We need an electric counterbalance forklift that can be driven from the seat or by a computer. The buyer is a rental firm that hires trucks to robotics labs and warehouse automation teams. Every few weeks a unit gets a new crew, who bump it, overload it and leave it out in the rain. We'd build about 200 a year. It lifts 2.5 t at 500 mm from the fork face and sets 1,100 x 1,100 x 150 mm pallets on a rack beam 2.7 m up. A full load should rise at 0.2 m/s or better. The firm's attachments hang on ISO 2328 class 3A, and its chargers are 48 V. Allow for a mean draw of 5 kW and five hours on a charge.

It has to pass a door 1.6 m wide and 2.4 m high, turn within a 2.5 m radius, and be no longer than 2.9 m to the fork face. Some customers' floors limit the empty truck to 5 t. It should do 10 km/h on the flat, and climb and hold on a 12 % ramp fully laden. The driver needs a closed, weatherproof cab with overhead protection to ISO 6055. A flat battery must come out in the yard without a crane.

Driverless, 1.2 m/s is plenty, but we want that in both directions, with the truck stopping by itself for people in its way. Customers also want cameras that stay dry and see the fork tips over the whole lift. Tell me early if any of this doesn't come out.

# The design

## What the load does to the truck

The load centre lies 995 mm ahead of the front axle: 495 to the fork face and 500 beyond it. So 2,500 kg tips the truck with 2.49 t m. I plan for 4.2 t empty and check the drives at 4.5 t, or 7.0 t laden.

The battery has to be heavy anyway, so it serves as ballast. Lead-acid, 48 V and 630 Ah, weighs 1,012 kg and stands 0.92 m behind the axle. An iron counterweight of about 930 kg sits about 1.8 m behind it. Together they give 0.93 + 1.67 = 2.6 t m, just over the load's moment. The rest of the truck supplies the margin.

Tilt eats into that margin. At full lift the centre of a 1 m high load is about 3.2 m above the axle, and 6° forward moves it 330 mm, a third more tipping moment. Above 1,500 mm the controller therefore allows only 2°.

## Choices that the door, the ramp and the yard decide

| Question | Chosen | Rejected, and why |
|---|---|---|
| Mast | Two stages, 1,500 stroke doubled by chains | One stage: rails for 3 m of lift don't pass a 2.4 m door. Three stages: another rail pair pushes the load forward |
| Drive | One motor, gearbox and differential in the axle's middle | Two wheel motors: each needs its own reducer, inverter and parking brake, where one set will do |
| Steering | Rear wheels, 80° inner lock | 60° lock: the tail sweeps about 2.64 m, over the limit |
| Battery exit | Sideways, to the left | Upward: the cab roof is in the way |

The sideways exit costs most. The frame's left side becomes a removable gate, held by nine M20 on three posts, and it must carry load like the welded right side. A closed box of 8 mm plate under each step brings the moment from the front plate out to the side.

## Axes: what each needs and gets

| Axis | Needs | Gets |
|---|---|---|
| Drive, 12 % ramp laden | (8.2 + 1.4 kN rolling) x 0.35 m = 3.35 kN m | 3.8 kN m peak: 160 N m x 25.5, less 7 % losses |
| Parking brake | 8.2 kN at the tyres | 150 N m x 25.5 / 0.35 m = 10.9 kN |
| Lift | 2 x (24.5 + 2.8) + 2.4 = 57 kN | 63 kN rated; two 50 mm bores give 70.7 kN at 18 MPa |
| Tilt, 6° forward, forks at 1.5 m | about 33 kN m | 36 kN m rated; lever 437 to 467 mm over the travel |
| Steering, standing | 0.7 x 11.3 kN x 57 mm (160 mm tyre / √8, free to roll) = 0.45 kN m a wheel | 0.99 kN m straight, 0.63 on the inner wheel at full lock |

The three gear stages are 19:50, 17:50 and 17:56. The gear case is also the middle of the axle beam and bears about 8.3 kN m, hence its thick ductile-iron walls. The mast hangs on the axle tubes in bronze half shells, so the weight on it goes straight to the wheels; the tilt cylinders pass its tipping moment into the frame.

The steering rod is bent hardest at full lock. If one wheel is held at full lock, its link stands 34° off the rod and pushes sideways with 30.8 x tan 34° = 21 kN, 194 mm outside the barrel. That bends the 56 mm rod with about 240 MPa.

## Pieces for 200 trucks a year

No piece justifies a press die, so the frame is cut plate and sawn bar.

| Family | Material | Process | What it asks of the shape |
|---|---|---|---|
| Frame, steer beam, mast ties | S355 | Laser cut, welded | Flat plates; bearing seats finished after welding |
| Mast rails, posts, bars | S355 | Sawn, drilled or milled | Constant sections |
| Cab and doors | S235 tube, DC01 sheet | Sawn or bent, welded | Straight cuts, few bends |
| Counterweight | Cast iron | Sand cast, drilled | Draft, ribs |
| Gear case, cover, hubs | Ductile iron | Sand cast, machined | Draft; in case and cover, bearing seats cut with the joint face |
| Gears and pinion shafts | 16MnCr5 | Turned, hobbed, case hardened, ground | Relief grooves at ground shoulders |
| Top cover | ASA | Vacuum formed | Sloping sides, one skin |
| Battery slides | HDPE | Sawn, routed | Slots for growth with heat |

Bought units include the motors, inverters, cylinders, pump, valve, bearings, mast rollers, forks, wheels, seat, glass, cameras and safety scanners.

## Keeping the left side clear

The leads and hoses beside the battery run on its right, through cut-outs in both bulkheads, and its own connector is there too, so none cross the way out. The inverters sit on a bare aluminium plate on the rear bulkhead, in the bay that the counterweight closes. That bay sheds about 1 kW; 300 m³/h of air carries it off with a 10 K rise, through rain hoods. Hoses to the steer beam and the mast need slack where these swing.

## Building it and getting back in

Frame first, then drive axle, steer axle, floor and hood, cab, battery and gate, counterweight with pump and tank, and the mast last. For a battery change, the hood is tipped to pull the battery's plug, the left door stands open, and the left side cover, hood side and gate come off. The battery then slides out on plastic strips with 1.5 to 2 kN (friction 0.15 to 0.2). The seat hood tips 55°, and a floorboard lifts out over the valve and the motor's terminals.

## Check against the brief

| Target | Verdict |
|---|---|
| 2.5 t at 500 mm | Forks rated 3 t a pair; stability to be tested on a tilt platform. The relief valve alone wouldn't block an overload: at 18 MPa the cylinders still raise (70.7 − 2.4) / 2 − 2.8 = 31 kN, about 3.2 t. So a pressure sensor in the valve's lift port makes the controller stop the lift above a full load's 57 kN / 3,927 mm² = 14.5 MPa. Friction shifts that figure, so the limit is set with a weighed 2.5 t; the cut-out is still to be tested |
| Pallet on a 2.7 m beam | Height met: fork tops reach 3,049 mm, and need less than 2,700 + 150 = 2,850. But an evenly loaded 1,100 mm pallet has its centre at 550 mm, where the rated moment allows only 2,500 x 995 / 1,045 = 2,380 kg. The load plate must say so; if the buyer's pallets weigh more, the counterweight must grow |
| 0.2 m/s laden | Met: about 0.25 m/s from 8.6 kW at 85 % efficiency |
| ISO 2328 class 3A | Met: 508 mm over the bars |
| 48 V chargers | Met: 24 lead-acid cells, 48 V |
| 10 km/h | Met: 12 km/h |
| 12 % ramp, climb and hold | Holding met: 10.9 kN against 8.2. Climbing is at peak torque, so for short ramps only: 3.35 kN m is 2.2 times the rated 1.52. The buyer must tell us how long the ramps are, and the motor's maker how long it bears that |
| Door 1.6 x 2.4 m | Met: 1.2 m wide, under 1.4 m with the rear wheels turned; 2.14 m high, 2.2 m with the mast tilted back |
| 2.9 m long | Met: 2.56 m |
| 2.5 m turning radius | Met: about 2.27 m |
| 5 t empty | Estimated 4.2 to 4.5 t; to be weighed |
| Five hours at 5 kW | Missed: 30.2 kWh x 0.8 / 5 kW = 4.8 h. It takes 25 kWh / 0.8 / 48 V = 651 Ah; whether such cells fit the tray has to be worked out |
| ISO 6055 | Gaps under the roof window 148 mm at most, against 150 allowed; drop test to be done |
| Weatherproof cab | Missed in part: the doors have seals at the front pillars only and end well above the steps, so rain blows in under them, and spray can pass the openings round the tilt cylinders. The doors must reach down to the steps and seal all round, and the cylinders need rubber boots; how the seals pass the hinges and the step, and how the boots follow the tilt, has to be worked out |
| Battery out without a crane | Met, given a roller trolley 0.23 m high to take it and a winch for the pull |
| Driverless, both ways, stopping for people | **Missed forks first** |
| Cameras see the tips all the way | **Missed in part** |

The last two matter most. The scanners sit under the tail, so the truck runs counterweight first at 1.5 m/s. Laden and going down a 12 % ramp, the motor's brake stops it in 1.5² x 7.0 / (2 x (10.9 + 1.4 − 8.2)) = 1.9 m. That leaves 1.1 m of the 3 m field for scanners and brake to respond, which a test must confirm. Forks first it only creeps at 0.3 m/s while a watcher holds an enabling switch. Someone beside the forks can't reach the stop buttons on the dash and the tail, so each wing of the cowl carries one too, 1 m up over the front wheel. Even so, the truck isn't fit to work unwatched among people. The fork end needs safety scanners of its own; how the scanners see past a load has to be worked out, and stopping from 1.2 m/s tested.

The cameras stay dry behind glass, but the carriage's two bars cross their line to the tips and hide bands of the lift. The upper camera picks up the tips only from about 2.05 m. A sealed camera under a rain hood must ride up on the carriage, which costs a cable over the mast; how that runs beside the chains has to be worked out.

The model that follows doesn't yet have the fork end's scanners, the camera on the carriage, the longer doors with their seals, the boots or a larger battery. No truck should go out before those scanners are in, and before they, the tail's scanners, the overload cut-out and the stop buttons are tested.

design.py (build123d, millimetres) builds the pieces and their assembly, and ends with product, the parts list, where each made piece names the folder of its shop programs. Its other words: bodies: what moves as one, the first standing still; joins: how the copies of a body hold; joints: a tree, each at 0 in the pose drawn; stops: copies that meet at the end of a range; loops: pins that close a linkage; couples: gears, screws, belts and cables; rolls: how it runs on the floor; cables: drawn only; order: each copy with the way it comes from, and how far; show: about six seconds of the product at work; along: threaded on before the wire is fixed; carries: the load of its use; yearly: how many are made in a year; spec: the ratings, loads, sizes and flows of such a product; drives: what moves each axis; tools: tool points with their payload; tolerances: datums, sizes and fits that matter, by piece. Part 1 of 7:

FILE: design.py
"""Electric counterbalance forklift, 2.5 t at 500 mm, with a two-stage mast, a closed cab and drive-by-wire controls.

The origin lies on the ground under the drive axle. The forks point to -y and the driver's left is +x.
Of two copies, the first is the left one.
"""
import math
from functools import cache

from build123d import *


def sin(a): return math.sin(math.radians(a))
def cos(a): return math.cos(math.radians(a))
def tan(a): return math.tan(math.radians(a))
def polar(r, a, about=(0, 0)): return about[0] + r * cos(a), about[1] + r * sin(a)
def circle_of(count, pcd, first=0): return [polar(pcd / 2, first + 360 * k / count) for k in range(count)]
def pairs(*spots): return [(s * u, v) for s in SIDES for u, v in spots]


SIDES, CENTRE_DEPTH = (1, -1), 4
PITCH = {3: 0.5, 6: 1, 8: 1.25, 10: 1.5, 12: 1.75, 16: 2, 20: 2.5}
CLEAR = {3: 3.4, 6: 6.6, 8: 9, 10: 11, 12: 13.5, 16: 17.5, 20: 22}

# Wheels: 28x9-15 in front, 6.00-9 behind
WHEELBASE, TRACK = 1595, 970
FRONT_TYRE_D, FRONT_TYRE_W, FRONT_RIM_D = 700, 215, 381
REAR_TYRE_D, REAR_TYRE_W, REAR_RIM_D = 540, 160, 229
AXLE_Z, REAR_Z = FRONT_TYRE_D / 2, REAR_TYRE_D / 2

# Frame
BELLY_Z, FLOOR_Z, FLOOR_T, STEP_Z, FENDER_Z, FENDER_T = 205, 620, 8, 440, 735, 5
BODY_X, SIDE_T, SEAM_Z, BODY_END_Y = 588, 10, 485, 1320
PLATE_X, PLATE_T, PLATE_FRONT_Y, ARCH_Y = 345, 20, 60, 395  # the front plates and tilt lugs share one plane
BULKHEAD_Y, BULKHEAD_T, REAR_BULKHEAD_Y, REAR_BULKHEAD_T = 610, 12, 1220, 20
COVER_Y, COVER_Z, COVER_SLOPE, COVER_T = 600, 630, 5.6, 3
COVER_SCREWS = [(y, z) for y in (BULKHEAD_Y + BULKHEAD_T / 2, REAR_BULKHEAD_Y + REAR_BULKHEAD_T / 2) for z in (515, 595)]
BAY_X, BAY_TOP, BAY_SIDE_T, BAY_SCREW_Z = 529, 953, 3, (780, 910)  # the battery's bay under the hood
HOOD_Z, HOOD_T, HOOD_R, HOOD_LIP_Z, HOOD_SEAL_T, HOOD_OPEN = 960, 4, 4, 895, 3.4, 55  # the shut hood squeezes its seal to 3
HOOD_FRONT_Y, HOOD_HINGE_X, HOOD_HINGE, HOOD_LATCH_AT, HOOD_LATCH_HOLE, HOOD_LATCH_PULL, HOOD_GRIP_X = BULKHEAD_Y - HOOD_R - HOOD_T, 230, (1246, 970), (330, 925), 11, 12, 440
HOOD_BRACKET, HOOD_BRACKET_X, HOOD_BRACKET_BOLTS = (60, 10, 40), HOOD_HINGE_X + 32, pairs((17, -25))
STRUT_X, STRUT_LUG_H, STRUT_LUG_T, STRUT_EYE_W = -490, 30, 8, 10  # the gas spring
STRUT_FOOT, STRUT_HEAD = (REAR_BULKHEAD_Y - STRUT_LUG_H, 800), (859, HOOD_Z - HOOD_T - STRUT_LUG_H)
STRUT_HEAD_WAY = math.degrees(math.atan2(STRUT_HEAD[1] - HOOD_HINGE[1], STRUT_HEAD[0] - HOOD_HINGE[0]))
STRUT_SHUT, STRUT_OPEN = (math.dist(STRUT_FOOT, polar(math.dist(HOOD_HINGE, STRUT_HEAD), STRUT_HEAD_WAY - a, HOOD_HINGE)) for a in (0, HOOD_OPEN))
GATE_POST, GATE_BOLT_Z = 40, (240, 320, 400)  # the left side plate comes off, and the battery is drawn out sideways
STEP_T, STEP_HOLE, SIDE_NOTCH_R = 8, 90, 20  # a closed box under each step carries 6.5 kN m from the front plate out to the side
STEP_X, STEP_BOX_Z = (PLATE_X + PLATE_T / 2, BODY_X - SIDE_T), (BELLY_Z + STEP_T, STEP_Z - FENDER_T - STEP_T)
GATE_POST_X, GATE_POST_Y = STEP_X[1] - GATE_POST / 2, (ARCH_Y + STEP_T + GATE_POST / 2, BULKHEAD_Y - GATE_POST / 2, REAR_BULKHEAD_Y + REAR_BULKHEAD_T + GATE_POST / 2)
AXLE_BOLTS = [(150, 255), (205, 325), (205, 425), (150, 495)]
FLOOR_BAR_Y = (150, 432)
FLOORBOARD_Y, FLOORBOARD_SCREWS = (FLOOR_BAR_Y[1] + 14, BULKHEAD_Y - 4), pairs((PLATE_X, 540))  # over the valve and the motor's terminals
FLOOR_X, FLOOR_SCREW_X, KICK_Y, KICK_Z = 333, 318, 228, 850  # the kick panel stands between the hoses and the driver
FLOOR_SCREWS = pairs(*[(FLOOR_SCREW_X, y) for y in FLOOR_BAR_Y])
REAR_DUCT, FRONT_DUCT, PLATE_DUCT = (-529, -445, 608, 670), (-562, -445, 300, 400), (458, 590, 252, 400)  # hoses and cables pass the battery on its right
STEER_DUCT_AT = (-490, 500)  # clear of the corner post and its weld
TAIL_X, TAIL_T, TAIL_WEB_X, TAIL_WEB_T, TOW_Y, WEIGHT_Z = 85, 25, 67.5, 15, 2000, 605  # plate, webs and weight seat make a closed box
TOW_JAW, TOW_JAW_L, TOW_JAW_Y, TOW_PIN_D, TOW_HOLE = (120, 80, 15), 130, 1930, 30, 32  # an angle under the tail plate
TAIL_HOSES_AT, STOP_HOSES_AT, WING_Y, WING_HOLE_AT = (1285, 500), (114, 500), 1340, (215, 1308)
WEIGHT_BOLTS = pairs((100, 1450), (100, 1780))
WEIGHT_X, WEIGHT_FRONT_Y, WEIGHT_REAR_Y, WEIGHT_TOP_Z, WEIGHT_FLOOR_Z, WEIGHT_WALL = 570, 1332, 2060, 1080, 660, 70
WEIGHT_RIB_X, WEIGHT_RIB_Y, WEIGHT_RIB_T = range(-360, 361, 90), 1860, 50
SKIRT_X, SKIRT_Y, SKIRT_Z, SKIRT_T = 100, 1945, 230, 56
TOP_COVER_T, TOP_COVER_SCREWS = 4, pairs((535, 1400), (535, 1700))
REAR_STOP_AT, BEACON_AT, VENT_AT, VENT_D = pairs((400, 1790)), (0, 1780), (-380, 1570), 50  # on the top cover
BAY_AIR_AT, BAY_AIR_D, BAY_AIR_SCREWS = pairs((195, 1540)), 160, pairs((80, -80), (80, 80))  # air goes in over the tank and the board, and out over the inverters
SCANNER_AT, SCANNER_TURN, SCANNER_HOLE_AT = (330, 2001), 5, pairs((400, 1835))  # under the counterweight's skirt

# Gear train: (module, teeth of the pinion, teeth of the wheel)
FIRST, SECOND, FINAL = (3, 19, 50), (4, 17, 50), (5, 17, 56)
BACKLASH, SPLINE, SPLINE_MINOR_D, RELIEF = 0.2, (2, 20), 37, (2.5, 0.4)  # the relief, wide and deep, lets the grinding wheel run out
GEAR_SHAFT_WAY, COUNTER_SHAFT_WAY, MOTOR_WAY = -10, 30, 5  # each shaft as seen from the one before
GEAR_SHAFT_AT = polar(FINAL[0] * (FINAL[1] + FINAL[2]) / 2, GEAR_SHAFT_WAY)
COUNTER_SHAFT_AT = polar(SECOND[0] * (SECOND[1] + SECOND[2]) / 2, COUNTER_SHAFT_WAY, GEAR_SHAFT_AT)
MOTOR_AT = polar(FIRST[0] * (FIRST[1] + FIRST[2]) / 2, MOTOR_WAY, COUNTER_SHAFT_AT)
CASE_SPLIT, CASE_FLOOR, CASE_END, CASE_WALL, LID_FACE, MOTOR_FACE = -26, 92, 122, 24, -52, -56  # along x; the case is the middle of the axle beam and bears 8.3 kN m
CASE_SEAT, LID_FLOOR, LID_SEAT, TUBE_PILOT_D, MOTOR_PILOT_D = 110, -29, -44, 80, 80
LEAD_IN, PULLER_RELIEF = 1, (64, 3)  # a puller reaches behind the cups and their shims
SMALL_BEARING, DIFF_BEARING, HUB_BEARING = (35, 72, 18.25, 17, 15), (60, 95, 23, 23, 17.5), (70, 125, 26.25, 24, 21)  # 30207, 32012, 30214: d, D, T, B, C
SHAFT_LEFT, SHAFT_RIGHT = CASE_SEAT - SMALL_BEARING[2], LID_SEAT + SMALL_BEARING[2]
PRESS, GEAR_PRESS, SHIM_T = 0.04, 0.08, 0.5  # the wheels are shrunk on, and their keys only back that up
SHAFT_JOURNAL_D = SMALL_BEARING[0] + 0.02  # m5
GEAR_SEAT_D, KEY, MOTOR_SHAFT_D, MOTOR_KEY = 50, (14, 9, 32, 5.5), 24, (8, 7, 32, 4)  # keys DIN 6885 A: b, h, l, t1
SECOND_KEY_X, FIRST_KEY_X, MOTOR_KEY_X = 68, -4, -2
DIFF_D, DIFF_W, RING_X, CROSS_D = 150, 65, (-22, 38), 20
PLANET_BACK, SIDE_GEAR_BACK, THRUST_WASHER_T, DIFF_ROOM, DIFF_ROOM_R, DIFF_FLOOR = 48.2, 43.7, 1.2, 99, 22, 45  # the room is square, so that each planet has a flat seat
DIFF_OIL_HOLES, DIFF_OIL_D = circle_of(4, 100, 45), 14
RING_SCREWS_PCD = 180
DIFF_SCREWS, RING_SCREWS = circle_of(8, 130, 22.5), circle_of(8, RING_SCREWS_PCD, 22.5)
TUBE_BOLTS, MOTOR_SCREWS, BRAKE_BOLTS = circle_of(12, 160, 15), circle_of(4, 222, 45), circle_of(8, 144, 22.5)
CASE_BOSSES, MOTOR_PAD_R, NUMBER_PAD_AT = (((0, 0), 104), (GEAR_SHAFT_AT, 50), (COUNTER_SHAFT_AT, 50)), 126, (-170, 5)
PLUG_WAY, BREATHER_WAY, PLUG_R, PLUG_X = 222, 100, 175, 47
LEVEL_PLUG_AT = (440, -20, CASE_FLOOR + CASE_WALL)  # the oil stands just under the axle tubes' bores, and the plug in the nose drains it

# Drive axle ends, along x from the middle
JOURNAL_D, PIVOT_X, PIVOT_T, BUSH_D, BUSH_FLANGE, CAP_H, CAP_BOLT_Y = 100, 190, 40, 110, 3, 72, 76
TUBE_D, TUBE_FLANGE_D, TUBE_FLANGE_T, WELD_BEVEL, BRAKE_X, BRAKE_FLANGE_D, BRAKE_FLANGE_T = 110, 196, 22, 9, 373, 180, 15
AXLE_SHIM_T, PIVOT_FLOAT, PEG_D, PEG_L, PEG_DEPTH = 2, 1.5, 8, 10, 7
DRUM_X, DRUM_D, WEB_X, WHEEL_X, HUB_END_X, HUB_D = 382, 264, 452, 476, 570, 170
HUB_CUPS, HUB_NUT, HUB_SEAL_D = (492.25, 520), (65, 2, 85, 14), 90  # nut KM13: thread, pitch, outside, height
TAB_WASHER_T, HUB_WASHER, HUB_THREAD_L = 2.5, (79, 92, 8, 30), 18  # tab washer MB13 A: ring, over the tabs, inner tab's width, and radius at its tip
FLANGE_BOLTS, WHEEL_BOLTS, FRONT_DISC_T, DRIVE_FLANGE_T, HALF_SHAFT_END = circle_of(6, 147, 30), circle_of(6, 220), 12, 18, 590
HALF_SHAFT_START, END_FLOAT, RUN_OUT = 24, 0.2, 18
HALF_SHAFT_SPLINES = (HALF_SHAFT_START, 64), (HUB_END_X - 12, HALF_SHAFT_END)

# Steer axle, from the middle of the beam
KINGPIN_X, KINGPIN_D, KINGPIN_OFFSET, BEAM_GAP, BEAM_T, WEB_T, BEAM_FRONT, BEAM_REAR, BEAM_END = 345, 35, 145, 75, 25, 20, -5, 145, 42
SWING, LOCK, KNUCKLE_W, THRUST_H, STUB_SPIGOT_D, STUB_COLLAR_D = 3, 80, 70, 18, 25, 64
NEEDLE_D, NEEDLE_L, NEEDLE_Z, KNUCKLE_LAND_D, KNUCKLE_NIPPLE_Z = 45, 30, (26, -65.5), 38, -28  # NK 35/30; each bears 17 kN standing, a quarter of its static rating
KINGPIN_SHIM_T, KINGPIN_FLOAT = 4, 0.2  # the shims take up what welding leaves between the beam's plates, and over them
LIP_GRIP, BAND_GRIP = 0.6, 0.4  # by how much the kingpin's seal and dust band are stretched, a side
TAIL_Z, SWING_STOP_AT = 378, (200, WHEELBASE + 40)
SWING_STOP_Z = REAR_Z + round((BEAM_GAP + BEAM_T + SWING_STOP_AT[0] * sin(SWING)) / cos(SWING), 1)  # the beam meets it at full swing
TRUNNION_D, TRUNNION_BUSH_D, TRUNNION_L, TRUNNION_COLLAR, TRUNNION_BOLT_X = 50, 55, 40, 6, 36
TRUNNION_Y = (BEAM_FRONT - TRUNNION_COLLAR - 0.3 - TRUNNION_L / 2, BEAM_REAR + TRUNNION_COLLAR + 0.3 + TRUNNION_L / 2)
ARM_R, ARM_ANGLE, ARM_T, LINK_T, LINK_PIN_D, LINK_BUSH_D, ROD_EYE = 85, 15, 20, 12, 20, 23, (240, 65)  # at full lock the link stands 34 degrees off the rod
LINK_BOW, STEER_BORE, STEER_ROD_D, STEER_D = 30, 80, 56, 95  # with a wheel held at full lock, the link's side load bends the rod with 240 MPa
ARM_EYE = polar(ARM_R, 90 - ARM_ANGLE, (KINGPIN_X, 0))
LINK_L = math.dist(ROD_EYE, ARM_EYE)
LOCK_EYE = polar(ARM_R, 90 - ARM_ANGLE - LOCK, (KINGPIN_X, 0))
STEER_STROKE = round(LOCK_EYE[0] - math.sqrt(LINK_L ** 2 - (LOCK_EYE[1] - ROD_EYE[1]) ** 2) - ROD_EYE[0])
STEER_BOLTS = pairs((115, -28), (115, 28))
REAR_BEARING, REAR_CUPS, REAR_NUT, REAR_SEAL_D = (45, 85, 20.75, 19, 16), (120.75, 160), (40, 1.5, 58, 9), 55  # 30209, nut KM8
REAR_WASHER, REAR_THREAD_L = (50, 62, 6, 17.5), 12.75  # tab washer MB8 A
REAR_HUB_X, REAR_HUB_D, REAR_WHEEL_X, REAR_DISC_T, REAR_WHEEL_BOLTS = (91, 194), 110, 146, 8, circle_of(6, 150)

# Mast
MAST_X, MAST_TOP, MAST_FOOT, RAIL_Y, TIE_T = 335, 2130, 135, -310, 25
OUTER_RAIL, INNER_RAIL, INNER_X, INNER_TOP = (136, 52, 16), (140, 62, 18), 279, 2080  # channels: depth, flange, wall
J_BAR, J_BAR_X = (80, 16), 278  # the inner rail's back flange, on which the top roller runs
MAST_BEVEL, MAST_SPIGOT_D = 12, 50  # the seams beside the rollers are groove welds, ground flush
INNER_BACK_Y = RAIL_Y + INNER_RAIL[0] / 2
LIFTED, STROKE = 20, 1500  # of the inner mast
TIE_Z, TOP_TIE_Z, WINDOW_Z = (675, 860), 1885, (1985, 2105)
TIE_POST_AT = (200, -145)  # in line with the pivot bracket, to which it takes the chain's pull
ROLLER_D, ROLLER_W, STUB_D, STUB_L, SPIGOT_D = 103.6, 36, 40, 28, 20  # 26 kN on a carriage roller presses the rail with 750 MPa
STUB_PLATE_T, SPIGOT_HOLE, SPIGOT_L = 40, SPIGOT_D + 0.5, 14  # carriage cheeks and sheave plates
PAD_SHIM_T, SIDE_PAD_T, SIDE_PLAY = 1, 9, 0.3  # a pad in each roller's bore runs on the web opposite
ROLLER_REACH = STUB_L + PAD_SHIM_T + SIDE_PAD_T + SIDE_PLAY
TOP_ROLLER, FOOT_ROLLER_Z, CARRIAGE_ROLLER_Z = (-292, 2045), 210, (175, 545)
TOP_ROLLER_X, TOP_STUB_HOLE = INNER_X + ROLLER_REACH, 20.5  # a close hole, since the roller's load bears on the bolt
FOOT_ROLLER_X, CARRIAGE_ROLLER_X = (x - ROLLER_REACH for x in (MAST_X - OUTER_RAIL[2], INNER_X - INNER_RAIL[2]))
WEAR_PLUG_X, WEAR_PLUG_Y = 310, -213
LIFT_AT, LIFT_BORE, LIFT_ROD_D, LIFT_D = (265, -150), 50, 40, 65
CHAIN_X, CHAIN_R, SHEAVE_AT, SHEAVE_W, SHEAVE_PLATE_X = 160, 68, (-180, INNER_TOP - 81), 40, 192  # the groove is 30 wide, for the 27.4 of a BL634 chain; the tie, 11 over the flanges, keeps its 18 in
CHAIN_FRONT_Y, CHAIN_REAR_Y = SHEAVE_AT[0] - CHAIN_R, SHEAVE_AT[0] + CHAIN_R
HEIGHT_SENSOR_AT, HEIGHT_SENSOR_SIZE = (90, -140), (66, 80, 80)  # 2760 of its wire are out at full lift
TILT, TILT_PIN_D, TILT_BUSH_D, TILT_LUG, TILT_EAR = (-10, 6), 30, 34, (-170, 800), (330, 800)  # with the forks above 1500 the controller allows 2 degrees forward
TILT_LENGTH = TILT_EAR[0] - TILT_LUG[0]
TILT_SHUT, TILT_OPEN = (math.dist(TILT_EAR, (TILT_LUG[0] * cos(a) - (TILT_LUG[1] - AXLE_Z) * sin(a), AXLE_Z + TILT_LUG[0] * sin(a) + (TILT_LUG[1] - AXLE_Z) * cos(a))) for a in TILT)
CLEVIS_W = 61

# Carriage, ISO 2328 class 3A, and forks
BAR_X, BAR_Y, BAR_T, LIP_T, LIP_H, LIP_ANGLE, LIP_ROOT_R = 545, -450, 45, 21.5, 16, 20, 3
LOWER_BAR, UPPER_BAR = (120, 228), (528, 628)
CHEEK_X, CHEEK_BACK_Y, ANCHOR_PLATE_Z = 192, RAIL_Y + 38, 200
FORK_X, FORK_W, FORK_T, FORK_L, FORK_Z, FORK_TOP = 222, 120, 45, 1070, LOWER_BAR[0] - 76, 700
FORK_NOTCH, NOTCH_W, NOTCH_PITCH, LATCH_D, LATCH_LIFT, LATCH_Y = 130, 19, 74, 16, 16, BAR_Y + LIP_T / 2
NOTCH_X = [s * k * NOTCH_PITCH for k in range(1, 7) for s in SIDES]
FLAT_T, REST_Y, REST_FOOT, REST_RAIL_Z, REST_TOP, REST_R, REST_PITCH, REST_BOLT_Z = 12, BAR_Y + BAR_T / 2, 150, 830, 1292, 60, 139, (185, 570)

# Cab. n is square to the windscreen, backward; s runs up along it
CAB_X, PILLAR, CROSS_TUBE, LEAN, FALL = 532, (60, 80, 4), (60, 60, 3), 8, 2
PILLAR_X, CAB_FRONT_Y, ROOF_Z, ROOF_T = CAB_X - PILLAR[0] / 2, 130, 2126, 2
CAB_INSIDE = 2 * (CAB_X - PILLAR[0])
REAR_PILLAR_Y, REAR_PILLAR_Z = REAR_BULKHEAD_Y + REAR_BULKHEAD_T, 690
CAB_REAR_Y, ROOF_Y = REAR_PILLAR_Y + PILLAR[1], CAB_FRONT_Y + (ROOF_Z - FENDER_Z) * tan(LEAN)
SCREEN = Pos(0, CAB_FRONT_Y, FENDER_Z) * Rot(-LEAN, 0, 0)
ROOF = Pos(0, ROOF_Y, ROOF_Z) * Rot(-FALL, 0, 0)
ROOF_L = (CAB_REAR_Y - ROOF_Y) / cos(FALL)
SILL_S, BROW_S, WAIST_Z, LINTEL_Z, ROOF_BAR, ROOF_BAR_Y = 325, 1245, 995, 2050, (12, 40), (170, 330, 490, 730)
HEADER_WINDOW, ROOF_WINDOW = (280, 1250, 1380), (380, 14, 510)  # half width, from, to; a raised load is seen through them
COWL_X, COWL_T, COWL_ARCH, COWL_SEAM, HATCH_SCREWS = 490, 3, (57, 150), 5, pairs((87, 230))
BRACKET_X, BRACKET_T, BRACKET_BOLT_S, REAR_BOLT_Z = 512, 10, (45, 150, 255), (740, 900)
FRONT_SLEEVE, REAR_SLEEVE = (16, 2.5), (20, 3)  # tubes through the pillars take the cab bolts' pull
SCREEN_S, REAR_WINDOW_X, REAR_WINDOW_Z, GLASS_T, SEAL_T = (335, 1243), 464, (1114, 2036), 5, 3
REAR_WALL_X, REAR_WALL_Z, BAY_SEAL, BAY_SEAL_X, FLAP_T = 481, (965, 2086), (20, 18, 25.5), 520, 3  # wall, flap and seals shut the controller bay
HEADLAMP_AT, INDICATOR_AT, LENS_FIELD, LAMP_BRACKET_T, TAIL_LAMP_Z = (232, 1892), (228, 1786), 36, 5, 1880
WIPER_AT, WIPER_SWEEP, CAMERA_SCREWS = (-310, 1258), 78, pairs((70, 0))
CAMERA_DIP, CAMERA_BRACKET_T, CAMERA_DROP, CAMERA_REACH = 32, 3, 45, 33  # it sees the forks' tips and the ground before them
UPPER_CAMERA_X, CAMERA_RISE = 170, 25  # a second one follows the raised forks through the header's window
SMALL_RIVET_NUT, LAMP_RIVET_NUT, STRIKER_RIVET_NUT = (6, 9, 9.9, 0.6, 14.5, 6.5), (6, 9, 13, 1.5, 18, 6.5), (10, 13, 19, 2, 24.5, 10)  # thread, hole, head, its height, length, thread's length
CLINCH_HOLE, DASH_HOLE = 8.7, 22.3
DASH_S, DASH_T, DASH_SCREWS = SILL_S + CROSS_TUBE[0] / 2 + SMALL_RIVET_NUT[3], 2, pairs((200, 35))
STOP_AT, KEY_AT, DISPLAY_AT, FAN_AT, JUNCTION_AT, RISER_AT = (-240, 95), (-130, 95), (320, 95), (-390, 95), (60, 98), (452, 76)
FRONT_STOP_AT = pairs((430, 254))  # on the cowl's wings, within reach from beside the front wheels
JUNCTION_PLUGS, LAMP_WIRE_AT, SNAP_BUSH_D = range(-90, 91, 20), pairs((450, 1320)), 12

# Doors, as they lie when shut
DOOR_X, DOOR_TUBE, SKIN_T, DOOR_R, DOOR_OPEN = 550, (30, 30, 2), 2, 90, 181
DOOR_REAR_Y, DOOR_RAIL_Z, HINGE_X, HINGE_Y, HINGE_Z = 1268, 1240, 577, 1262, (850, 1975)
DOOR_BOW = [(DOOR_REAR_Y - DOOR_TUBE[0], 2045), (390, 2045), (390 - 1260 * tan(LEAN), 785), (366, 638), (DOOR_REAR_Y - DOOR_TUBE[0] - 1.5, 724)]
DOOR_RAIL_Y = DOOR_BOW[1][0] - (DOOR_BOW[1][1] - DOOR_RAIL_Z) * tan(LEAN) + DOOR_TUBE[0] / 2 / cos(LEAN)
UPPER_WINDOW = [(1215, 1320), (1215, 2010), (426, 2010), (329, 1320)]
LOWER_WINDOW = [(1215, 775), (1215, 1160), (306, 1160), (264, 860), (352, 775)]
LATCH_SCREW_Y, STRIKER_X, DOOR_SEAL_T = (355, 405), 516, 4.5  # the shut door squeezes its seal to 3
PLUNGER_Y, PLUNGER_HOLE, DOOR_PULL_Y = sum(LATCH_SCREW_Y) / 2, 10, 505  # the handle's button reaches the latch through skin and rail
GRIP_D, GRIP_R, GRIP_PATH = 12, 18, [(60, 0, 0), (60, 0, 45), (-60, 0, 45), (-60, 0, 0)]
MAGNET_AT, MAGNET_H = (1760, 700), 9.2  # on the counterweight's side, for the open door

# Seat, controls and electrics
COLUMN_AT, COLUMN_LEAN, COLUMN_L, COLUMN_SCREWS = (0, 295), 17, 800, pairs((62, -45), (62, 45))
PEDAL_AT, PEDAL_SCREWS = {"accelerator": (-245, 330), "brake": (-115, 330)}, [(0, -70), (0, 70)]
SEAT_AT, SEAT_SCREWS, SEAT_H = (0, 880), pairs((150, -140), (150, 140)), 110  # 990 from the cushion to the roof's bars
SEAT_PIVOT_Y, SEAT_RAKE, SEAT_FOLD = 195, 10, 100
LEVERS_AT, COMPUTER_AT, UNIT_SCREWS = (-370, 760), (360, 1060), [(0, -70), (0, 70)]
BATTERY, BATTERY_STOP_Z = (900, 586, 685), 235  # it stands between the bulkheads, with 6 of play a side
BATTERY_RAIL, BATTERY_RAIL_L, BATTERY_HEADROOM = (30, 5), 600, 8  # two angles over it keep it in if the truck overturns
SLIDE, SLIDE_X, SLIDE_Y, SLIDE_RAMP = (60, 12), (-BATTERY[0] / 2, BODY_X - SIDE_T - 2), 258, 30  # it is pushed in on two plastic strips, with 1.5 to 2 kN
SLIDE_SCREW_X, SLIDE_SLOT, SLIDE_RECESS = range(520, -401, -230), 12, (14, 7)  # the first screw fixes the strip, which grows in slots at the others
SLIDE_SPACER, SLIDE_HOLE = (6.4, 8, SLIDE[1] - SLIDE_RECESS[1]), 8.5  # the screws come tight on steel, not on the plastic
BATTERY_Y, BATTERY_Z = (BULKHEAD_Y + BULKHEAD_T + REAR_BULKHEAD_Y) / 2, BELLY_Z + SIDE_T + SLIDE[1]
CONNECTOR_AT, HORN_AT, EXTRACTOR_AT, EXTRACTOR_L, EXTRACTOR_SCREWS = (-490, 745), (-115, 480), (-380, 932), 120, pairs((70, 0))
VALVE_AT, VALVE_BOLTS = (235, 480), pairs((60, -45), (60, 45))
PANEL_Z, PANEL_T, PANEL_SCREWS = 795, 10, [(x, v) for x in (-425, -175, 59, 425) for v in (-90, 90)]  # a pair on each side of each inverter
INVERTER_X, INVERTER_H, INVERTER_SCREWS = (-290, -60), 55, pairs((95, -85), (95, 85))
PHASE_STUDS, SUPPLY_STUDS = [(x, 55) for x in (-50, 0, 50)], pairs((30, -55))
CONTACTOR_AT, FUSE_AT, CONVERTER_AT, SAFETY_AT, SMALL_SCREWS = (125, -50), (125, 50), (300, -62), (385, -58), pairs((42, 0))
SAFETY_SIZE, UPRIGHT_SCREWS = (64, 58, 50), [(v, u) for u, v in SMALL_SCREWS]
BOARD_AT, BOARD, BOARD_T, BOARD_POST_H, BOARD_ROOM, BOARD_LED = (300, 48), (160, 100), 1.6, 10, 31, (-9, -9)  # the 5 V regulator reaches 29.1
BOARD_SCREWS = [(u * (BOARD[0] / 2 - 5), v * (BOARD[1] / 2 - 5)) for u in (-1, 0, 1) for v in SIDES]
BOARD_PLUGS = {"supply": (58, -38), "hood": (22, -38), "inverters": (-16, -38), "contactor": (-52, -38), "cab": (-48, 38), "safety": (-29, 38), "steering": (-11, 38), "lamps": (12, 38), "valves": (44, 38)}
BOARD_COVER_SCREWS, SOCKET_AT, SOCKET_LEADS, SOCKET_PILOT, TOP_COVER_RISE = pairs((93, 0)), (0, 1500), pairs((16, 0)), (0, 30), 70
PUMP_AT, PUMP_BOLTS = (-225, 1720), pairs((70, -110), (70, 110))
TANK_AT, TANK_BOLTS = (320, 1620), [(0, -185), (0, 185)]
TILT_PORT_X, TILT_PORT_Y = (280, 297), 198

ALONG_X, ALONG_Y = Location(Plane.YZ), Location(Plane.XZ)  # z to +x; z to -y
X, Y, Z = Vector(1, 0, 0), Vector(0, 1, 0), Vector(0, 0, 1)
LOW = (Align.CENTER, Align.CENTER, Align.MIN)


# Sketch and feature helpers

def run(points, closed=True):
    """Lines through (u, v), with an arc at each corner that is given as (u, v, radius)."""
    spots, ends, edges = [Vector(*p[:2]) for p in points], [], []
    for k, here in enumerate(spots):
        if len(points[k]) == 2:
            ends.append((here, here))
            continue
        back, on = (spots[k - 1] - here).normalized(), (spots[(k + 1) % len(spots)] - here).normalized()
        half, r = back.get_angle(on) / 2, points[k][2]
        ends.append((here + back * (r / tan(half)), here + on * (r / tan(half))))
        edges.append(Edge.make_three_point_arc(ends[k][0], here + (back + on).normalized() * (r / sin(half) - r), ends[k][1]))
    edges += [Edge.make_line(a[1], b[0]) for a, b in zip(ends, ends[1:] + ends[:closed]) if (a[1] - b[0]).length > 1e-6]
    return Wire.combine(edges)[0]


def outline(*points, mode=Mode.ADD):
    add(Face(run(points)), mode=mode)


def mirrored(*half):
    """A whole outline from its half at +u."""
    return [*half, *[(-p[0], *p[1:]) for p in reversed(half) if p[0]]]


def beside(points, by, closed=False):
    """The same line, moved to its left."""
    spots = [Vector(*p[:2]) for p in points]
    left = [Z.cross((b - a).normalized()) for a, b in zip(spots, spots[1:] + spots[:closed])]
    turns = zip(left[-1:] + left, left) if closed else zip(left[:1] + left, left + left[-1:])
    return [tuple(p + (a + b) * (by / (1 + a.dot(b))))[:2] for p, (a, b) in zip(spots, turns)]


def folded(path, t, r):
    """The section of sheet that is bent along this middle line, with inside radius r."""
    spots = [Vector(*p) for p in path]
    to_left = [(b - a).cross(c - b).Z > 0 for a, b, c in zip(spots, spots[1:], spots[2:])]
    faces = []
    for side in SIDES:
        line = beside(path, side * t / 2)
        faces.append([line[0], *[(*p, r if turn == (side > 0) else r + t) for p, turn in zip(line[1:], to_left)], line[-1]])
    outline(*faces[0], *reversed(faces[1]))


def hull(*circles):
    """The face round circles (u, v, radius) that are listed anticlockwise."""
    ways = [math.degrees(math.atan2(b[1] - a[1], b[0] - a[0]) - math.acos((a[2] - b[2]) / math.dist(a[:2], b[:2]))) for a, b in zip(circles, circles[1:] + circles[:1])]
    edges = []
    for k, (here, after) in enumerate(zip(circles, circles[1:] + circles[:1])):
        sweep = (ways[k] - ways[k - 1]) % 360
        edges.append(Edge.make_three_point_arc(*[polar(here[2], ways[k - 1] + sweep * f, here) for f in (0, 0.5, 1)]))
        edges.append(Edge.make_line(polar(here[2], ways[k], here), polar(after[2], ways[k], after)))
    return Face(Wire(edges))


def holes(d, spots):
    with Locations(*spots):
        Circle(d / 2, mode=Mode.SUBTRACT)


def window(u0, u1, v0, v1, r, mode=Mode.SUBTRACT):
    outline((u0, v0, r), (u1, v0, r), (u1, v1, r), (u0, v1, r), mode=mode)


def block(x0, x1, y0, y1, z0, z1, r=0, along=Axis.Z, mode=Mode.ADD):
    """A box between these faces, with its edges along one axis rounded."""
    box = Solid.make_box(x1 - x0, y1 - y0, z1 - z0, Plane((x0, y0, z0)))
    add(box.fillet(r, box.edges().filter_by(along)) if r else box, mode=mode)


def boss(d, length, starts, way, mode=Mode.ADD):
    add([Solid.make_cylinder(d / 2, length, Plane(start, z_dir=way)) for start in starts], mode=mode)


def drill(d, depth, starts, way):
    boss(d, depth, starts, way, Mode.SUBTRACT)


def tap(d, depth, starts, way, pitch=None):
    """Blind threads; the core hole runs two pitches further."""
    pitch = pitch or PITCH[d]
    drill(d, depth, starts, way)
    drill(d - pitch, depth + 2 * pitch, starts, way)


def lead_in(d, mouths, way):
    """A chamfer at the mouth of each bore, which runs toward way."""
    add([Solid.make_cone(d / 2 + LEAD_IN, d / 2, LEAD_IN, Plane(mouth, z_dir=way)) for mouth in mouths], mode=Mode.SUBTRACT)


def level(spots, z, about=(0, 0)):
    return [(about[0] + u, about[1] + v, z) for u, v in spots]


def section(*points):
    """Half a section (radius, z), to be revolved about z."""
    return Plane.XZ * Face(run(points))


def sweep_section(w, h, wall):
    with BuildSketch() as tube:
        RectangleRounded(w, h, 1.5 * wall)
        RectangleRounded(w - 2 * wall, h - 2 * wall, 0.5 * wall, mode=Mode.SUBTRACT)
    return tube.sketch


def cut_ends(length, start=0, end=0):
    """Saws a bar that lies along z; the cuts lean by these angles, rising toward +y."""
    split(bisect_by=Plane((0, 0, 0), z_dir=(0, -sin(start), cos(start))), keep=Keep.TOP)
    split(bisect_by=Plane((0, 0, length), z_dir=(0, -sin(end), cos(end))), keep=Keep.BOTTOM)


@cache
def teeth(module, count, backlash=BACKLASH, grown=0):
    """An involute gear's outline, 20 degrees, with a tooth on +x."""
    pitch_r = module * count / 2
    base, root, tip = pitch_r * cos(20), pitch_r - 1.25 * module + grown, pitch_r + module + grown
    involute = lambda r: math.tan(math.acos(base / r)) - math.acos(base / r)
    half = lambda r: math.degrees((math.pi * module / 2 - backlash) / 2 / pitch_r + involute(pitch_r) - involute(max(r, base)))
    blend = (0.325 + 2.7 / count) * module  # the root fillet that a hob leaves
    lean = math.acos(min(1, base / (root + 0.7 * blend)))
    foot = root + blend * (1 - math.sin(lean))
    low, toe = max(base, foot), half(foot) + math.degrees(blend * math.cos(lean) / foot)
    radii = [low + (tip - low) * f for f in (0, 0.12, 0.35, 0.65, 1)]
    edges = []
    for k in range(count):
        at, step = 360 * k / count, 360 / count
        for side in SIDES:
            edges.append(Edge.make_spline([Vector(*polar(r, at + side * half(r))) for r in radii]))
            edges.append(Edge.make_tangent_arc(polar(root, at + side * toe), polar(1, at + side * (toe - 90)), polar(foot, at + side * half(foot))))
            if low > foot:
                edges.append(Edge.make_line(polar(foot, at + side * half(low)), polar(low, at + side * half(low))))
        edges.append(Edge.make_three_point_arc(*[polar(tip, at + a) for a in (-half(tip), 0, half(tip))]))
        edges.append(Edge.make_three_point_arc(*[polar(root, at + a) for a in (toe, step / 2, step - toe)]))
    return Face(Wire.combine(edges)[0])


def toothed(gear, z0, z1, mode=Mode.ADD):
    add(Solid.extrude(Pos(0, 0, z0) * gear, (0, 0, z1 - z0)), mode=mode)


def key_slot(key, shaft_d, z):
    """The pocket for a parallel key, on +x of a shaft along z."""
    with BuildSketch(Plane((shaft_d / 2 - key[3], 0, z), x_dir=Z, z_dir=X)) as slot:
        SlotOverall(key[2], key[0])
    return slot.sketch


def keyway_depth(key, shaft_d):
    return shaft_d / 2 + key[1] - key[3] + 0.3


def meshed(phase, driver, driven, way):
    """How far a gear is turned when it meshes with one at this phase."""
    return way + 180 + 180 / driven - (phase - way) * driver / driven


def case_outline(grown=0):
    return hull((0, 0, 178 + grown), (*GEAR_SHAFT_AT, 137 + grown), (*MOTOR_AT, 150 + grown))


CASE_RIM = case_outline(-CASE_WALL / 2).outer_wire()
CASE_SCREWS, CASE_DOWELS = ([tuple(round(v, 1) for v in CASE_RIM @ (k / 16))[:2] for k in ks] for ks in (range(16), (2.5, 9.5)))
CASE_EARS, EAR_R, EAR_H = [tuple(round(v) for v in case_outline(12).outer_wire() @ (k / 12))[:2] for k in (0.4, 5.4, 9.4)], 17, 24  # it is screwed down by these for milling
GEAR_SHAFT_PHASE = meshed(0, FINAL[2], FINAL[1], GEAR_SHAFT_WAY)
COUNTER_SHAFT_PHASE = meshed(GEAR_SHAFT_PHASE, SECOND[2], SECOND[1], COUNTER_SHAFT_WAY)
MOTOR_PHASE = meshed(COUNTER_SHAFT_PHASE, FIRST[2], FIRST[1], MOTOR_WAY)


# Frame and body

def make_front_plate():
    with BuildPart() as plate:
        with BuildSketch(Plane.YZ):
            ear_y, ear_z = TILT_EAR
            outline((PLATE_FRONT_Y, BELLY_Z, 20), (BULKHEAD_Y, BELLY_Z), (BULKHEAD_Y, FLOOR_Z), (450, FLOOR_Z, 30), (ear_y + 30, ear_z + 38, 34),
                    (ear_y - 38, ear_z + 38, 34), (ear_y - 38, FENDER_Z, 10), (PLATE_FRONT_Y, FENDER_Z, 10))
            holes(TILT_BUSH_D, [TILT_EAR])
            holes(CLEAR[20], AXLE_BOLTS)
            window(*PLATE_DUCT, 30)
        extrude(amount=PLATE_T / 2, both=True)
        tap(8, 16, [(0, FLOORBOARD_SCREWS[0][1], FLOOR_Z)], -Z)
    return plate.part


def bulkhead_edge(shoulder_z):
    return (BODY_X - SIDE_T, BELLY_Z), (BODY_X - SIDE_T, SEAM_Z + 3), (BODY_X - COVER_T, SEAM_Z + 3), (BODY_X - COVER_T, shoulder_z)


def tap_for_side_covers(t):
    for s in SIDES:
        tap(6, 14, [(s * (BODY_X - COVER_T), t / 2, z) for _, z in COVER_SCREWS[:2]] + [(s * BAY_X, t / 2, z) for z in BAY_SCREW_Z], -s * X)


def about(at, spots):
    return [(at[0] + u, at[1] + v) for u, v in spots]


def make_front_bulkhead():
    with BuildPart() as plate:
        with BuildSketch(Plane.XZ):
            outline(*mirrored(*bulkhead_edge(FLOOR_Z), (BAY_X, FLOOR_Z), (BAY_X, BAY_TOP)))
            window(*FRONT_DUCT, 15)
            holes(10, about(VALVE_AT, VALVE_BOLTS))
            holes(8, [HORN_AT])
            holes(6, about(CONNECTOR_AT, UPRIGHT_SCREWS))
            holes(HOOD_LATCH_HOLE, [HOOD_LATCH_AT])
        extrude(amount=-BULKHEAD_T)
        tap_for_side_covers(BULKHEAD_T)
    return plate.part


def make_rear_bulkhead():
    with BuildPart() as plate:
        with BuildSketch(Plane.XZ):
            outline(*mirrored(*bulkhead_edge(680), (BAY_X, 680), (BAY_X, BAY_TOP)))
            window(*REAR_DUCT, 15)
            holes(42, [STEER_DUCT_AT])
            with Locations((EXTRACTOR_AT[0], EXTRACTOR_AT[1] - 6)):
                SlotOverall(96, 24, mode=Mode.SUBTRACT)  # the charging gas is drawn off here; air comes in through the floor
            holes(12, pairs(*[(PILLAR_X, z) for z in REAR_BOLT_Z]))
            holes(8, about((0, PANEL_Z), PANEL_SCREWS) + pairs(*about((HOOD_BRACKET_X, HOOD_Z), HOOD_BRACKET_BOLTS)))
            holes(6, about(EXTRACTOR_AT, EXTRACTOR_SCREWS))
        extrude(amount=-REAR_BULKHEAD_T)
        tap_for_side_covers(REAR_BULKHEAD_T)
    return plate.part


def make_battery_floor():
    length = REAR_BULKHEAD_Y - BULKHEAD_Y - BULKHEAD_T
    with BuildPart() as plate:
        with BuildSketch():
            Rectangle(2 * (BODY_X - SIDE_T), length)
            for x in (-280, 0, 280):
                window(x - 95, x + 95, -200, 200, 40)  # spilt acid and water drain here
            holes(6, [(x, s * SLIDE_Y) for s in SIDES for x in SLIDE_SCREW_X])
        extrude(amount=SIDE_T)
    return plate.part


def make_battery_slide():
    (w, t), (start, end), (recess_w, recess_depth) = SLIDE, SLIDE_X, SLIDE_RECESS
    with BuildPart() as slide:
        with BuildSketch(Plane.XZ):
            outline((start, 0), (end, 0), (end - t / tan(SLIDE_RAMP), t), (start, t))
        extrude(amount=w / 2, both=True)
        for width, depth in ((SLIDE_HOLE, t), (recess_w, recess_depth)):
            with BuildSketch(Plane.XY.offset(t)):
                with Locations((SLIDE_SCREW_X[0], 0)):
                    Circle(width / 2)
                with Locations(*[(x, 0) for x in SLIDE_SCREW_X[1:]]):
                    SlotCenterToCenter(SLIDE_SLOT, width)
            extrude(amount=-depth, mode=Mode.SUBTRACT)
    return slide.part


def make_battery_stop():
    with BuildPart() as stop:
        with BuildSketch(Plane.XY.offset(BATTERY_STOP_Z)):
            outline((BODY_X - SIDE_T, -200), (BODY_X - SIDE_T, 200), (BATTERY[0] / 2 + 3, 150), (BATTERY[0] / 2 + 3, -150))
        extrude(amount=BULKHEAD_T)
    return stop.part


def make_battery_rail():
    leg, t = BATTERY_RAIL
    with BuildPart() as rail:
        with BuildSketch(Plane.YZ):
            outline((0, 0), (leg, 0), (leg, t), (t, t), (t, leg), (0, leg))
        extrude(amount=BATTERY_RAIL_L / 2, both=True)
    return rail.part


def make_side_plate():
    with BuildPart() as plate:
        with BuildSketch(Plane.YZ):
            outline((ARCH_Y, BELLY_Z, 20), (BODY_END_Y - 20, BELLY_Z, 30), (BODY_END_Y, 300, 100), (BODY_END_Y, SEAM_Z), (BULKHEAD_Y, SEAM_Z, 5),
                    (BULKHEAD_Y, STEP_Z - FENDER_T, SIDE_NOTCH_R), (ARCH_Y, STEP_Z - FENDER_T))
        extrude(amount=SIDE_T / 2, both=True)
    return plate.part


def make_battery_gate():  # it is the frame's left side; on bare faces each bolt grips with 50 kN, and the worst is asked for 18
    with BuildPart() as gate:
        add(make_side_plate())
        drill(CLEAR[20], SIDE_T, [(-SIDE_T / 2, y, z) for y in GATE_POST_Y for z in GATE_BOLT_Z], X)
    return gate.part


def tapped_for_gate(bar):
    with BuildPart() as post:
        add(bar)
        drill(20, GATE_POST, [(-GATE_POST / 2, 0, z) for z in GATE_BOLT_Z], X)
    return post.part


def make_gate_post():
    return tapped_for_gate(flat_bar(GATE_POST, GATE_POST, *STEP_BOX_Z))


def make_corner_post():  # it backs the rear bulkhead's edge, and takes the tail's moment from the weight seat's wing down to the frame's side
    return flat_bar(GATE_POST, GATE_POST, STEP_BOX_Z[0], WEIGHT_Z - TAIL_T)


def make_rear_gate_post():  # the left corner post
    return tapped_for_gate(make_corner_post())


def make_step_plate():  # top and bottom of a step's box
    with BuildPart() as plate:
        with BuildSketch():
            Rectangle(STEP_X[1] - STEP_X[0], BULKHEAD_Y - ARCH_Y)
            holes(STEP_HOLE, [(0, 0)])  # the box drains here, and the tread is welded down through it
        extrude(amount=STEP_T)
    return plate.part


def make_arch_plate():  # the box's front
    with BuildPart() as plate:
        with BuildSketch(Plane.XZ):
            Rectangle(STEP_X[1] - STEP_X[0], STEP_BOX_Z[1] - STEP_BOX_Z[0], align=(Align.CENTER, Align.MIN))
        extrude(amount=-STEP_T)
    return plate.part


def make_left_fender():
    top, back, tread = FENDER_Z - FENDER_T / 2, ARCH_Y - FENDER_T / 2, STEP_Z - FENDER_T / 2
    inner = PLATE_X + PLATE_T / 2
    with BuildPart() as fender:
        with BuildSketch(Plane.YZ.offset(inner)):
            folded([(-150, top), (220, top), (back, top - (back - 220)), (back, tread), (BULKHEAD_Y, tread)], FENDER_T, 8)
        extrude(amount=240)
        with BuildSketch(Plane.XY.offset(FENDER_Z)):
            window(inner - 30, inner + 22, -200, PLATE_FRONT_Y, 10, Mode.ADD)  # the mast's ties swing back into this gap
        extrude(amount=-FENDER_T, mode=Mode.SUBTRACT)
        block(STEP_X[1] - 2, BODY_X + 30, BULKHEAD_Y - SIDE_NOTCH_R, BULKHEAD_Y + 30, STEP_Z - FENDER_T, STEP_Z, 5, mode=Mode.SUBTRACT)  # clear of the side plate's rounded corner
    return fender.part


def make_right_fender():
    with BuildPart() as fender:
        add(make_left_fender())
        mirror(about=Plane.YZ, mode=Mode.REPLACE)
    return fender.part


def make_floor_bar():
    with BuildPart() as bar:
        with BuildSketch():
            Rectangle(2 * PLATE_X - PLATE_T, 50)
            holes(8, pairs((FLOOR_SCREW_X, 0)))
        extrude(amount=-PLATE_T)
    return bar.part


def make_tail_plate():
    with BuildPart() as plate:
        with BuildSketch():
            outline(*mirrored((TAIL_X, REAR_PILLAR_Y), (TAIL_X, TOW_Y + 45, 45)))
            holes(CLEAR[16], pairs(*[(TRUNNION_BOLT_X, WHEELBASE + y) for y in TRUNNION_Y]))
            holes(TOW_HOLE, [(0, TOW_Y)])
        extrude(amount=TAIL_T)
    return plate.part


def make_tow_jaw():  # hangs from z = 0
    reach, drop, t = TOW_JAW
    with BuildPart() as jaw:
        with BuildSketch(Plane.YZ):
            outline((0, 0), (0, -drop), (reach, -drop), (reach, t - drop), (t, t - drop), (t, 0))
        extrude(amount=TOW_JAW_L / 2, both=True)
        drill(TOW_HOLE, t, [(0, TOW_Y - TOW_JAW_Y, -drop)], Z)
    return jaw.part


def make_tail_web():
    with BuildPart() as plate:
        with BuildSketch(Plane.YZ):
            outline((REAR_PILLAR_Y, TAIL_Z + TAIL_T), (1930, TAIL_Z + TAIL_T), (1930, TAIL_Z + TAIL_T + 30), (1850, WEIGHT_Z - TAIL_T), (REAR_PILLAR_Y, WEIGHT_Z - TAIL_T))
            holes(40, [TAIL_HOSES_AT])
        extrude(amount=TAIL_WEB_T / 2, both=True)
    return plate.part


def make_swing_stop():  # takes 45 kN from the steer beam into the tail's box
    web, tip, top = TAIL_WEB_X + TAIL_WEB_T / 2, SWING_STOP_AT[0], WEIGHT_Z - TAIL_T
    with BuildPart() as plate:
        with BuildSketch(Plane.XZ):
            outline((web, TAIL_Z + TAIL_T), (TAIL_X, TAIL_Z + TAIL_T), (TAIL_X, SWING_STOP_Z), (tip, SWING_STOP_Z), (tip, 480, 30), (140, top), (web, top))
            holes(40, [STOP_HOSES_AT])
        extrude(amount=PLATE_T / 2, both=True)
    return plate.part


def make_weight_seat():  # its wings are the floor of the controller bay
    with BuildPart() as plate:
        with BuildSketch():
            outline(*mirrored((WEIGHT_X, REAR_PILLAR_Y), (WEIGHT_X, WING_Y, 10), (140, WING_Y, 30), (140, 1860, 30)))
            holes(20, WEIGHT_BOLTS)
            holes(25, [WING_HOLE_AT])
            with Locations(*[(0, WHEELBASE + y) for y in TRUNNION_Y]):
                SlotCenterToCenter(2 * TRUNNION_BOLT_X, 40, mode=Mode.SUBTRACT)  # for the spanner
        extrude(amount=-TAIL_T)
    return plate.part


def make_cab_bracket():
    with BuildPart() as bar:
        with BuildSketch(Plane.XY.offset(-10)):
            Rectangle(2 * (CAB_X - BRACKET_X), BRACKET_T)
        extrude(amount=320)
        cut_ends(285, start=LEAN)
        drill(CLEAR[10], BRACKET_T, [(0, -BRACKET_T / 2, s + BRACKET_T / 2 * tan(LEAN)) for s in BRACKET_BOLT_S], Y)
    return bar.part


def make_left_side_cover():
    sloping = Plane((0, COVER_Y, COVER_Z), x_dir=X, z_dir=(0, -cos(COVER_SLOPE), -sin(COVER_SLOPE)))
    with BuildPart() as cover:
        with BuildSketch(sloping):
            folded([(CAB_X + 2, -COVER_T / 2), (BODY_X - COVER_T / 2, -COVER_T / 2), (BODY_X - COVER_T / 2, -240)], COVER_T, 4)
        extrude(amount=-(BODY_END_Y - COVER_Y - 6))
        with BuildSketch(Plane.YZ.offset(BODY_X)):
            outline((COVER_Y, SEAM_Z + 3), (BODY_END_Y + 40, SEAM_Z + 3), (BODY_END_Y + 40, 300), (COVER_Y, 300))
        extrude(amount=-COVER_T, mode=Mode.SUBTRACT)
        with BuildSketch(Plane.YZ.offset(BODY_X)):
            outline((COVER_Y + 2, COVER_Z - 20), (COVER_Y + 2, SEAM_Z + 3), (COVER_Y + 30, SEAM_Z + 3), (COVER_Y + 30, COVER_Z - 20))
        extrude(amount=-COVER_T)
        drill(CLEAR[6], COVER_T, [(BODY_X, y, z) for y, z in COVER_SCREWS], -X)
    return cover.part

def make_right_side_cover():
    with BuildPart() as cover:
        add(make_left_side_cover())
        mirror(about=Plane.YZ, mode=Mode.REPLACE)
    return cover.part


def make_floor_plate():
    with BuildPart() as plate:
        with BuildSketch():
            window(-FLOOR_X, FLOOR_X, FLOOR_BAR_Y[0] - 25, FLOORBOARD_Y[0] - 3, 8, Mode.ADD)
            holes(CLEAR[8], FLOOR_SCREWS)
            holes(8, about(COLUMN_AT, COLUMN_SCREWS) + [p for at in PEDAL_AT.values() for p in about(at, PEDAL_SCREWS)])
            for d, at in ((70, COLUMN_AT), (20, PEDAL_AT["accelerator"]), (42, PEDAL_AT["brake"])):  # their hoses and leads stay under the floor
                holes(d, [at])
            for s in SIDES:
                window(*sorted((s * 100, s * 314)), 180, KICK_Y - 6, 15)
        extrude(amount=FLOOR_T)
    return plate.part


def make_floorboard():  # it lies on the rear floor bar and the front plates, and lifts out for service
    (front, back), ear_y = FLOORBOARD_Y, FLOORBOARD_SCREWS[0][1] - 60
    with BuildPart() as board:
        with BuildSketch():
            outline(*mirrored((FLOOR_X, front, 8), (FLOOR_X, ear_y, 4), (PLATE_X + 14, ear_y, 8), (PLATE_X + 14, back, 8)))
            holes(CLEAR[8], FLOORBOARD_SCREWS)
            with Locations((0, back - 40)):
                SlotOverall(100, 25, mode=Mode.SUBTRACT)  # for the fingers
        extrude(amount=FLOOR_T)
    return board.part


def make_kick_panel():
    face, top = KICK_Y - SKIN_T / 2, KICK_Z - SKIN_T / 2
    with BuildPart() as panel:
        with BuildSketch(Plane.YZ):
            folded([(face, FLOOR_Z + FLOOR_T), (face, top), (152, top)], SKIN_T, 3)
        extrude(amount=FLOOR_X, both=True)
        for s in SIDES:  # the tilt cylinders pass here
            block(*sorted((s * 299, s * 340)), 140, KICK_Y, 748, KICK_Z, mode=Mode.SUBTRACT)
        block(-70, 160, 172, 214, KICK_Z - SKIN_T, KICK_Z, 15, mode=Mode.SUBTRACT)  # the dash's cables
    return panel.part


def make_hood():
    front, top, back = HOOD_FRONT_Y + HOOD_T / 2, HOOD_Z - HOOD_T / 2, HOOD_HINGE[0] + 4
    with BuildPart() as hood:
        with BuildSketch(Plane.YZ):
            folded([(front, HOOD_LIP_Z), (front, top), (back, top)], HOOD_T, HOOD_R)
        extrude(amount=CAB_X, both=True)
        for s in SIDES:  # it is longer between the hinges only
            block(*sorted((s * (HOOD_HINGE_X - 1), s * CAB_X)), REAR_PILLAR_Y - 2, back, HOOD_Z - HOOD_T, HOOD_Z, mode=Mode.SUBTRACT)
        drill(CLEAR[8], HOOD_T, level(SEAT_SCREWS, HOOD_Z, SEAT_AT), -Z)
        drill(CLEAR[6], HOOD_T, level(UNIT_SCREWS, HOOD_Z, LEVERS_AT) + level(UNIT_SCREWS, HOOD_Z, COMPUTER_AT), -Z)
        drill(HOOD_LATCH_HOLE, HOOD_T, [(HOOD_LATCH_AT[0], HOOD_FRONT_Y, HOOD_LATCH_AT[1])], Y)
    return hood.part


def make_hood_side():
    back = REAR_PILLAR_Y - 1
    with BuildPart() as panel:
        with BuildSketch(Plane.YZ):
            outline((BULKHEAD_Y, FLOOR_Z + 3), (back, FLOOR_Z + 3 + (back - BULKHEAD_Y) * tan(COVER_SLOPE)), (back, BAY_TOP), (BULKHEAD_Y, BAY_TOP))
            holes(CLEAR[6], [(y, z) for y, _ in COVER_SCREWS[::2] for z in BAY_SCREW_Z])
        extrude(amount=BAY_SIDE_T / 2, both=True)
    return panel.part


def make_hood_bracket():  # carries the pin half of a hinge; hangs from z = 0
    w, t, h = HOOD_BRACKET
    with BuildPart() as bracket:
        block(-w / 2, w / 2, 0, t, -h, 0)
        drill(CLEAR[8], t, [(u, 0, v) for u, v in HOOD_BRACKET_BOLTS], Y)
    return bracket.part


def make_strut_lug():  # stands on z = 0
    with BuildPart() as lug:
        with BuildSketch(Plane.YZ):
            outline(*mirrored((22, 0), (11, STRUT_LUG_H + 10, 10)))
            holes(6, [(0, STRUT_LUG_H)])
        extrude(amount=STRUT_LUG_T / 2, both=True)
    return lug.part


def make_grip():
    with BuildPart() as grip:
        sweep(Face(Wire.make_circle(GRIP_D / 2, Plane(GRIP_PATH[0]))), Plane.XZ * run([(x, z, GRIP_R) if z else (x, z) for x, _, z in GRIP_PATH], closed=False))
    return grip.part


def weight_plan(z, inset, front, back=0):
    rear = WEIGHT_REAR_Y - inset + back
    return Pos(0, 0, z) * Face(run(mirrored((WEIGHT_X - inset, WEIGHT_FRONT_Y + front), (WEIGHT_X - inset, rear - 50, 230 - inset), (0, rear, 2500))))
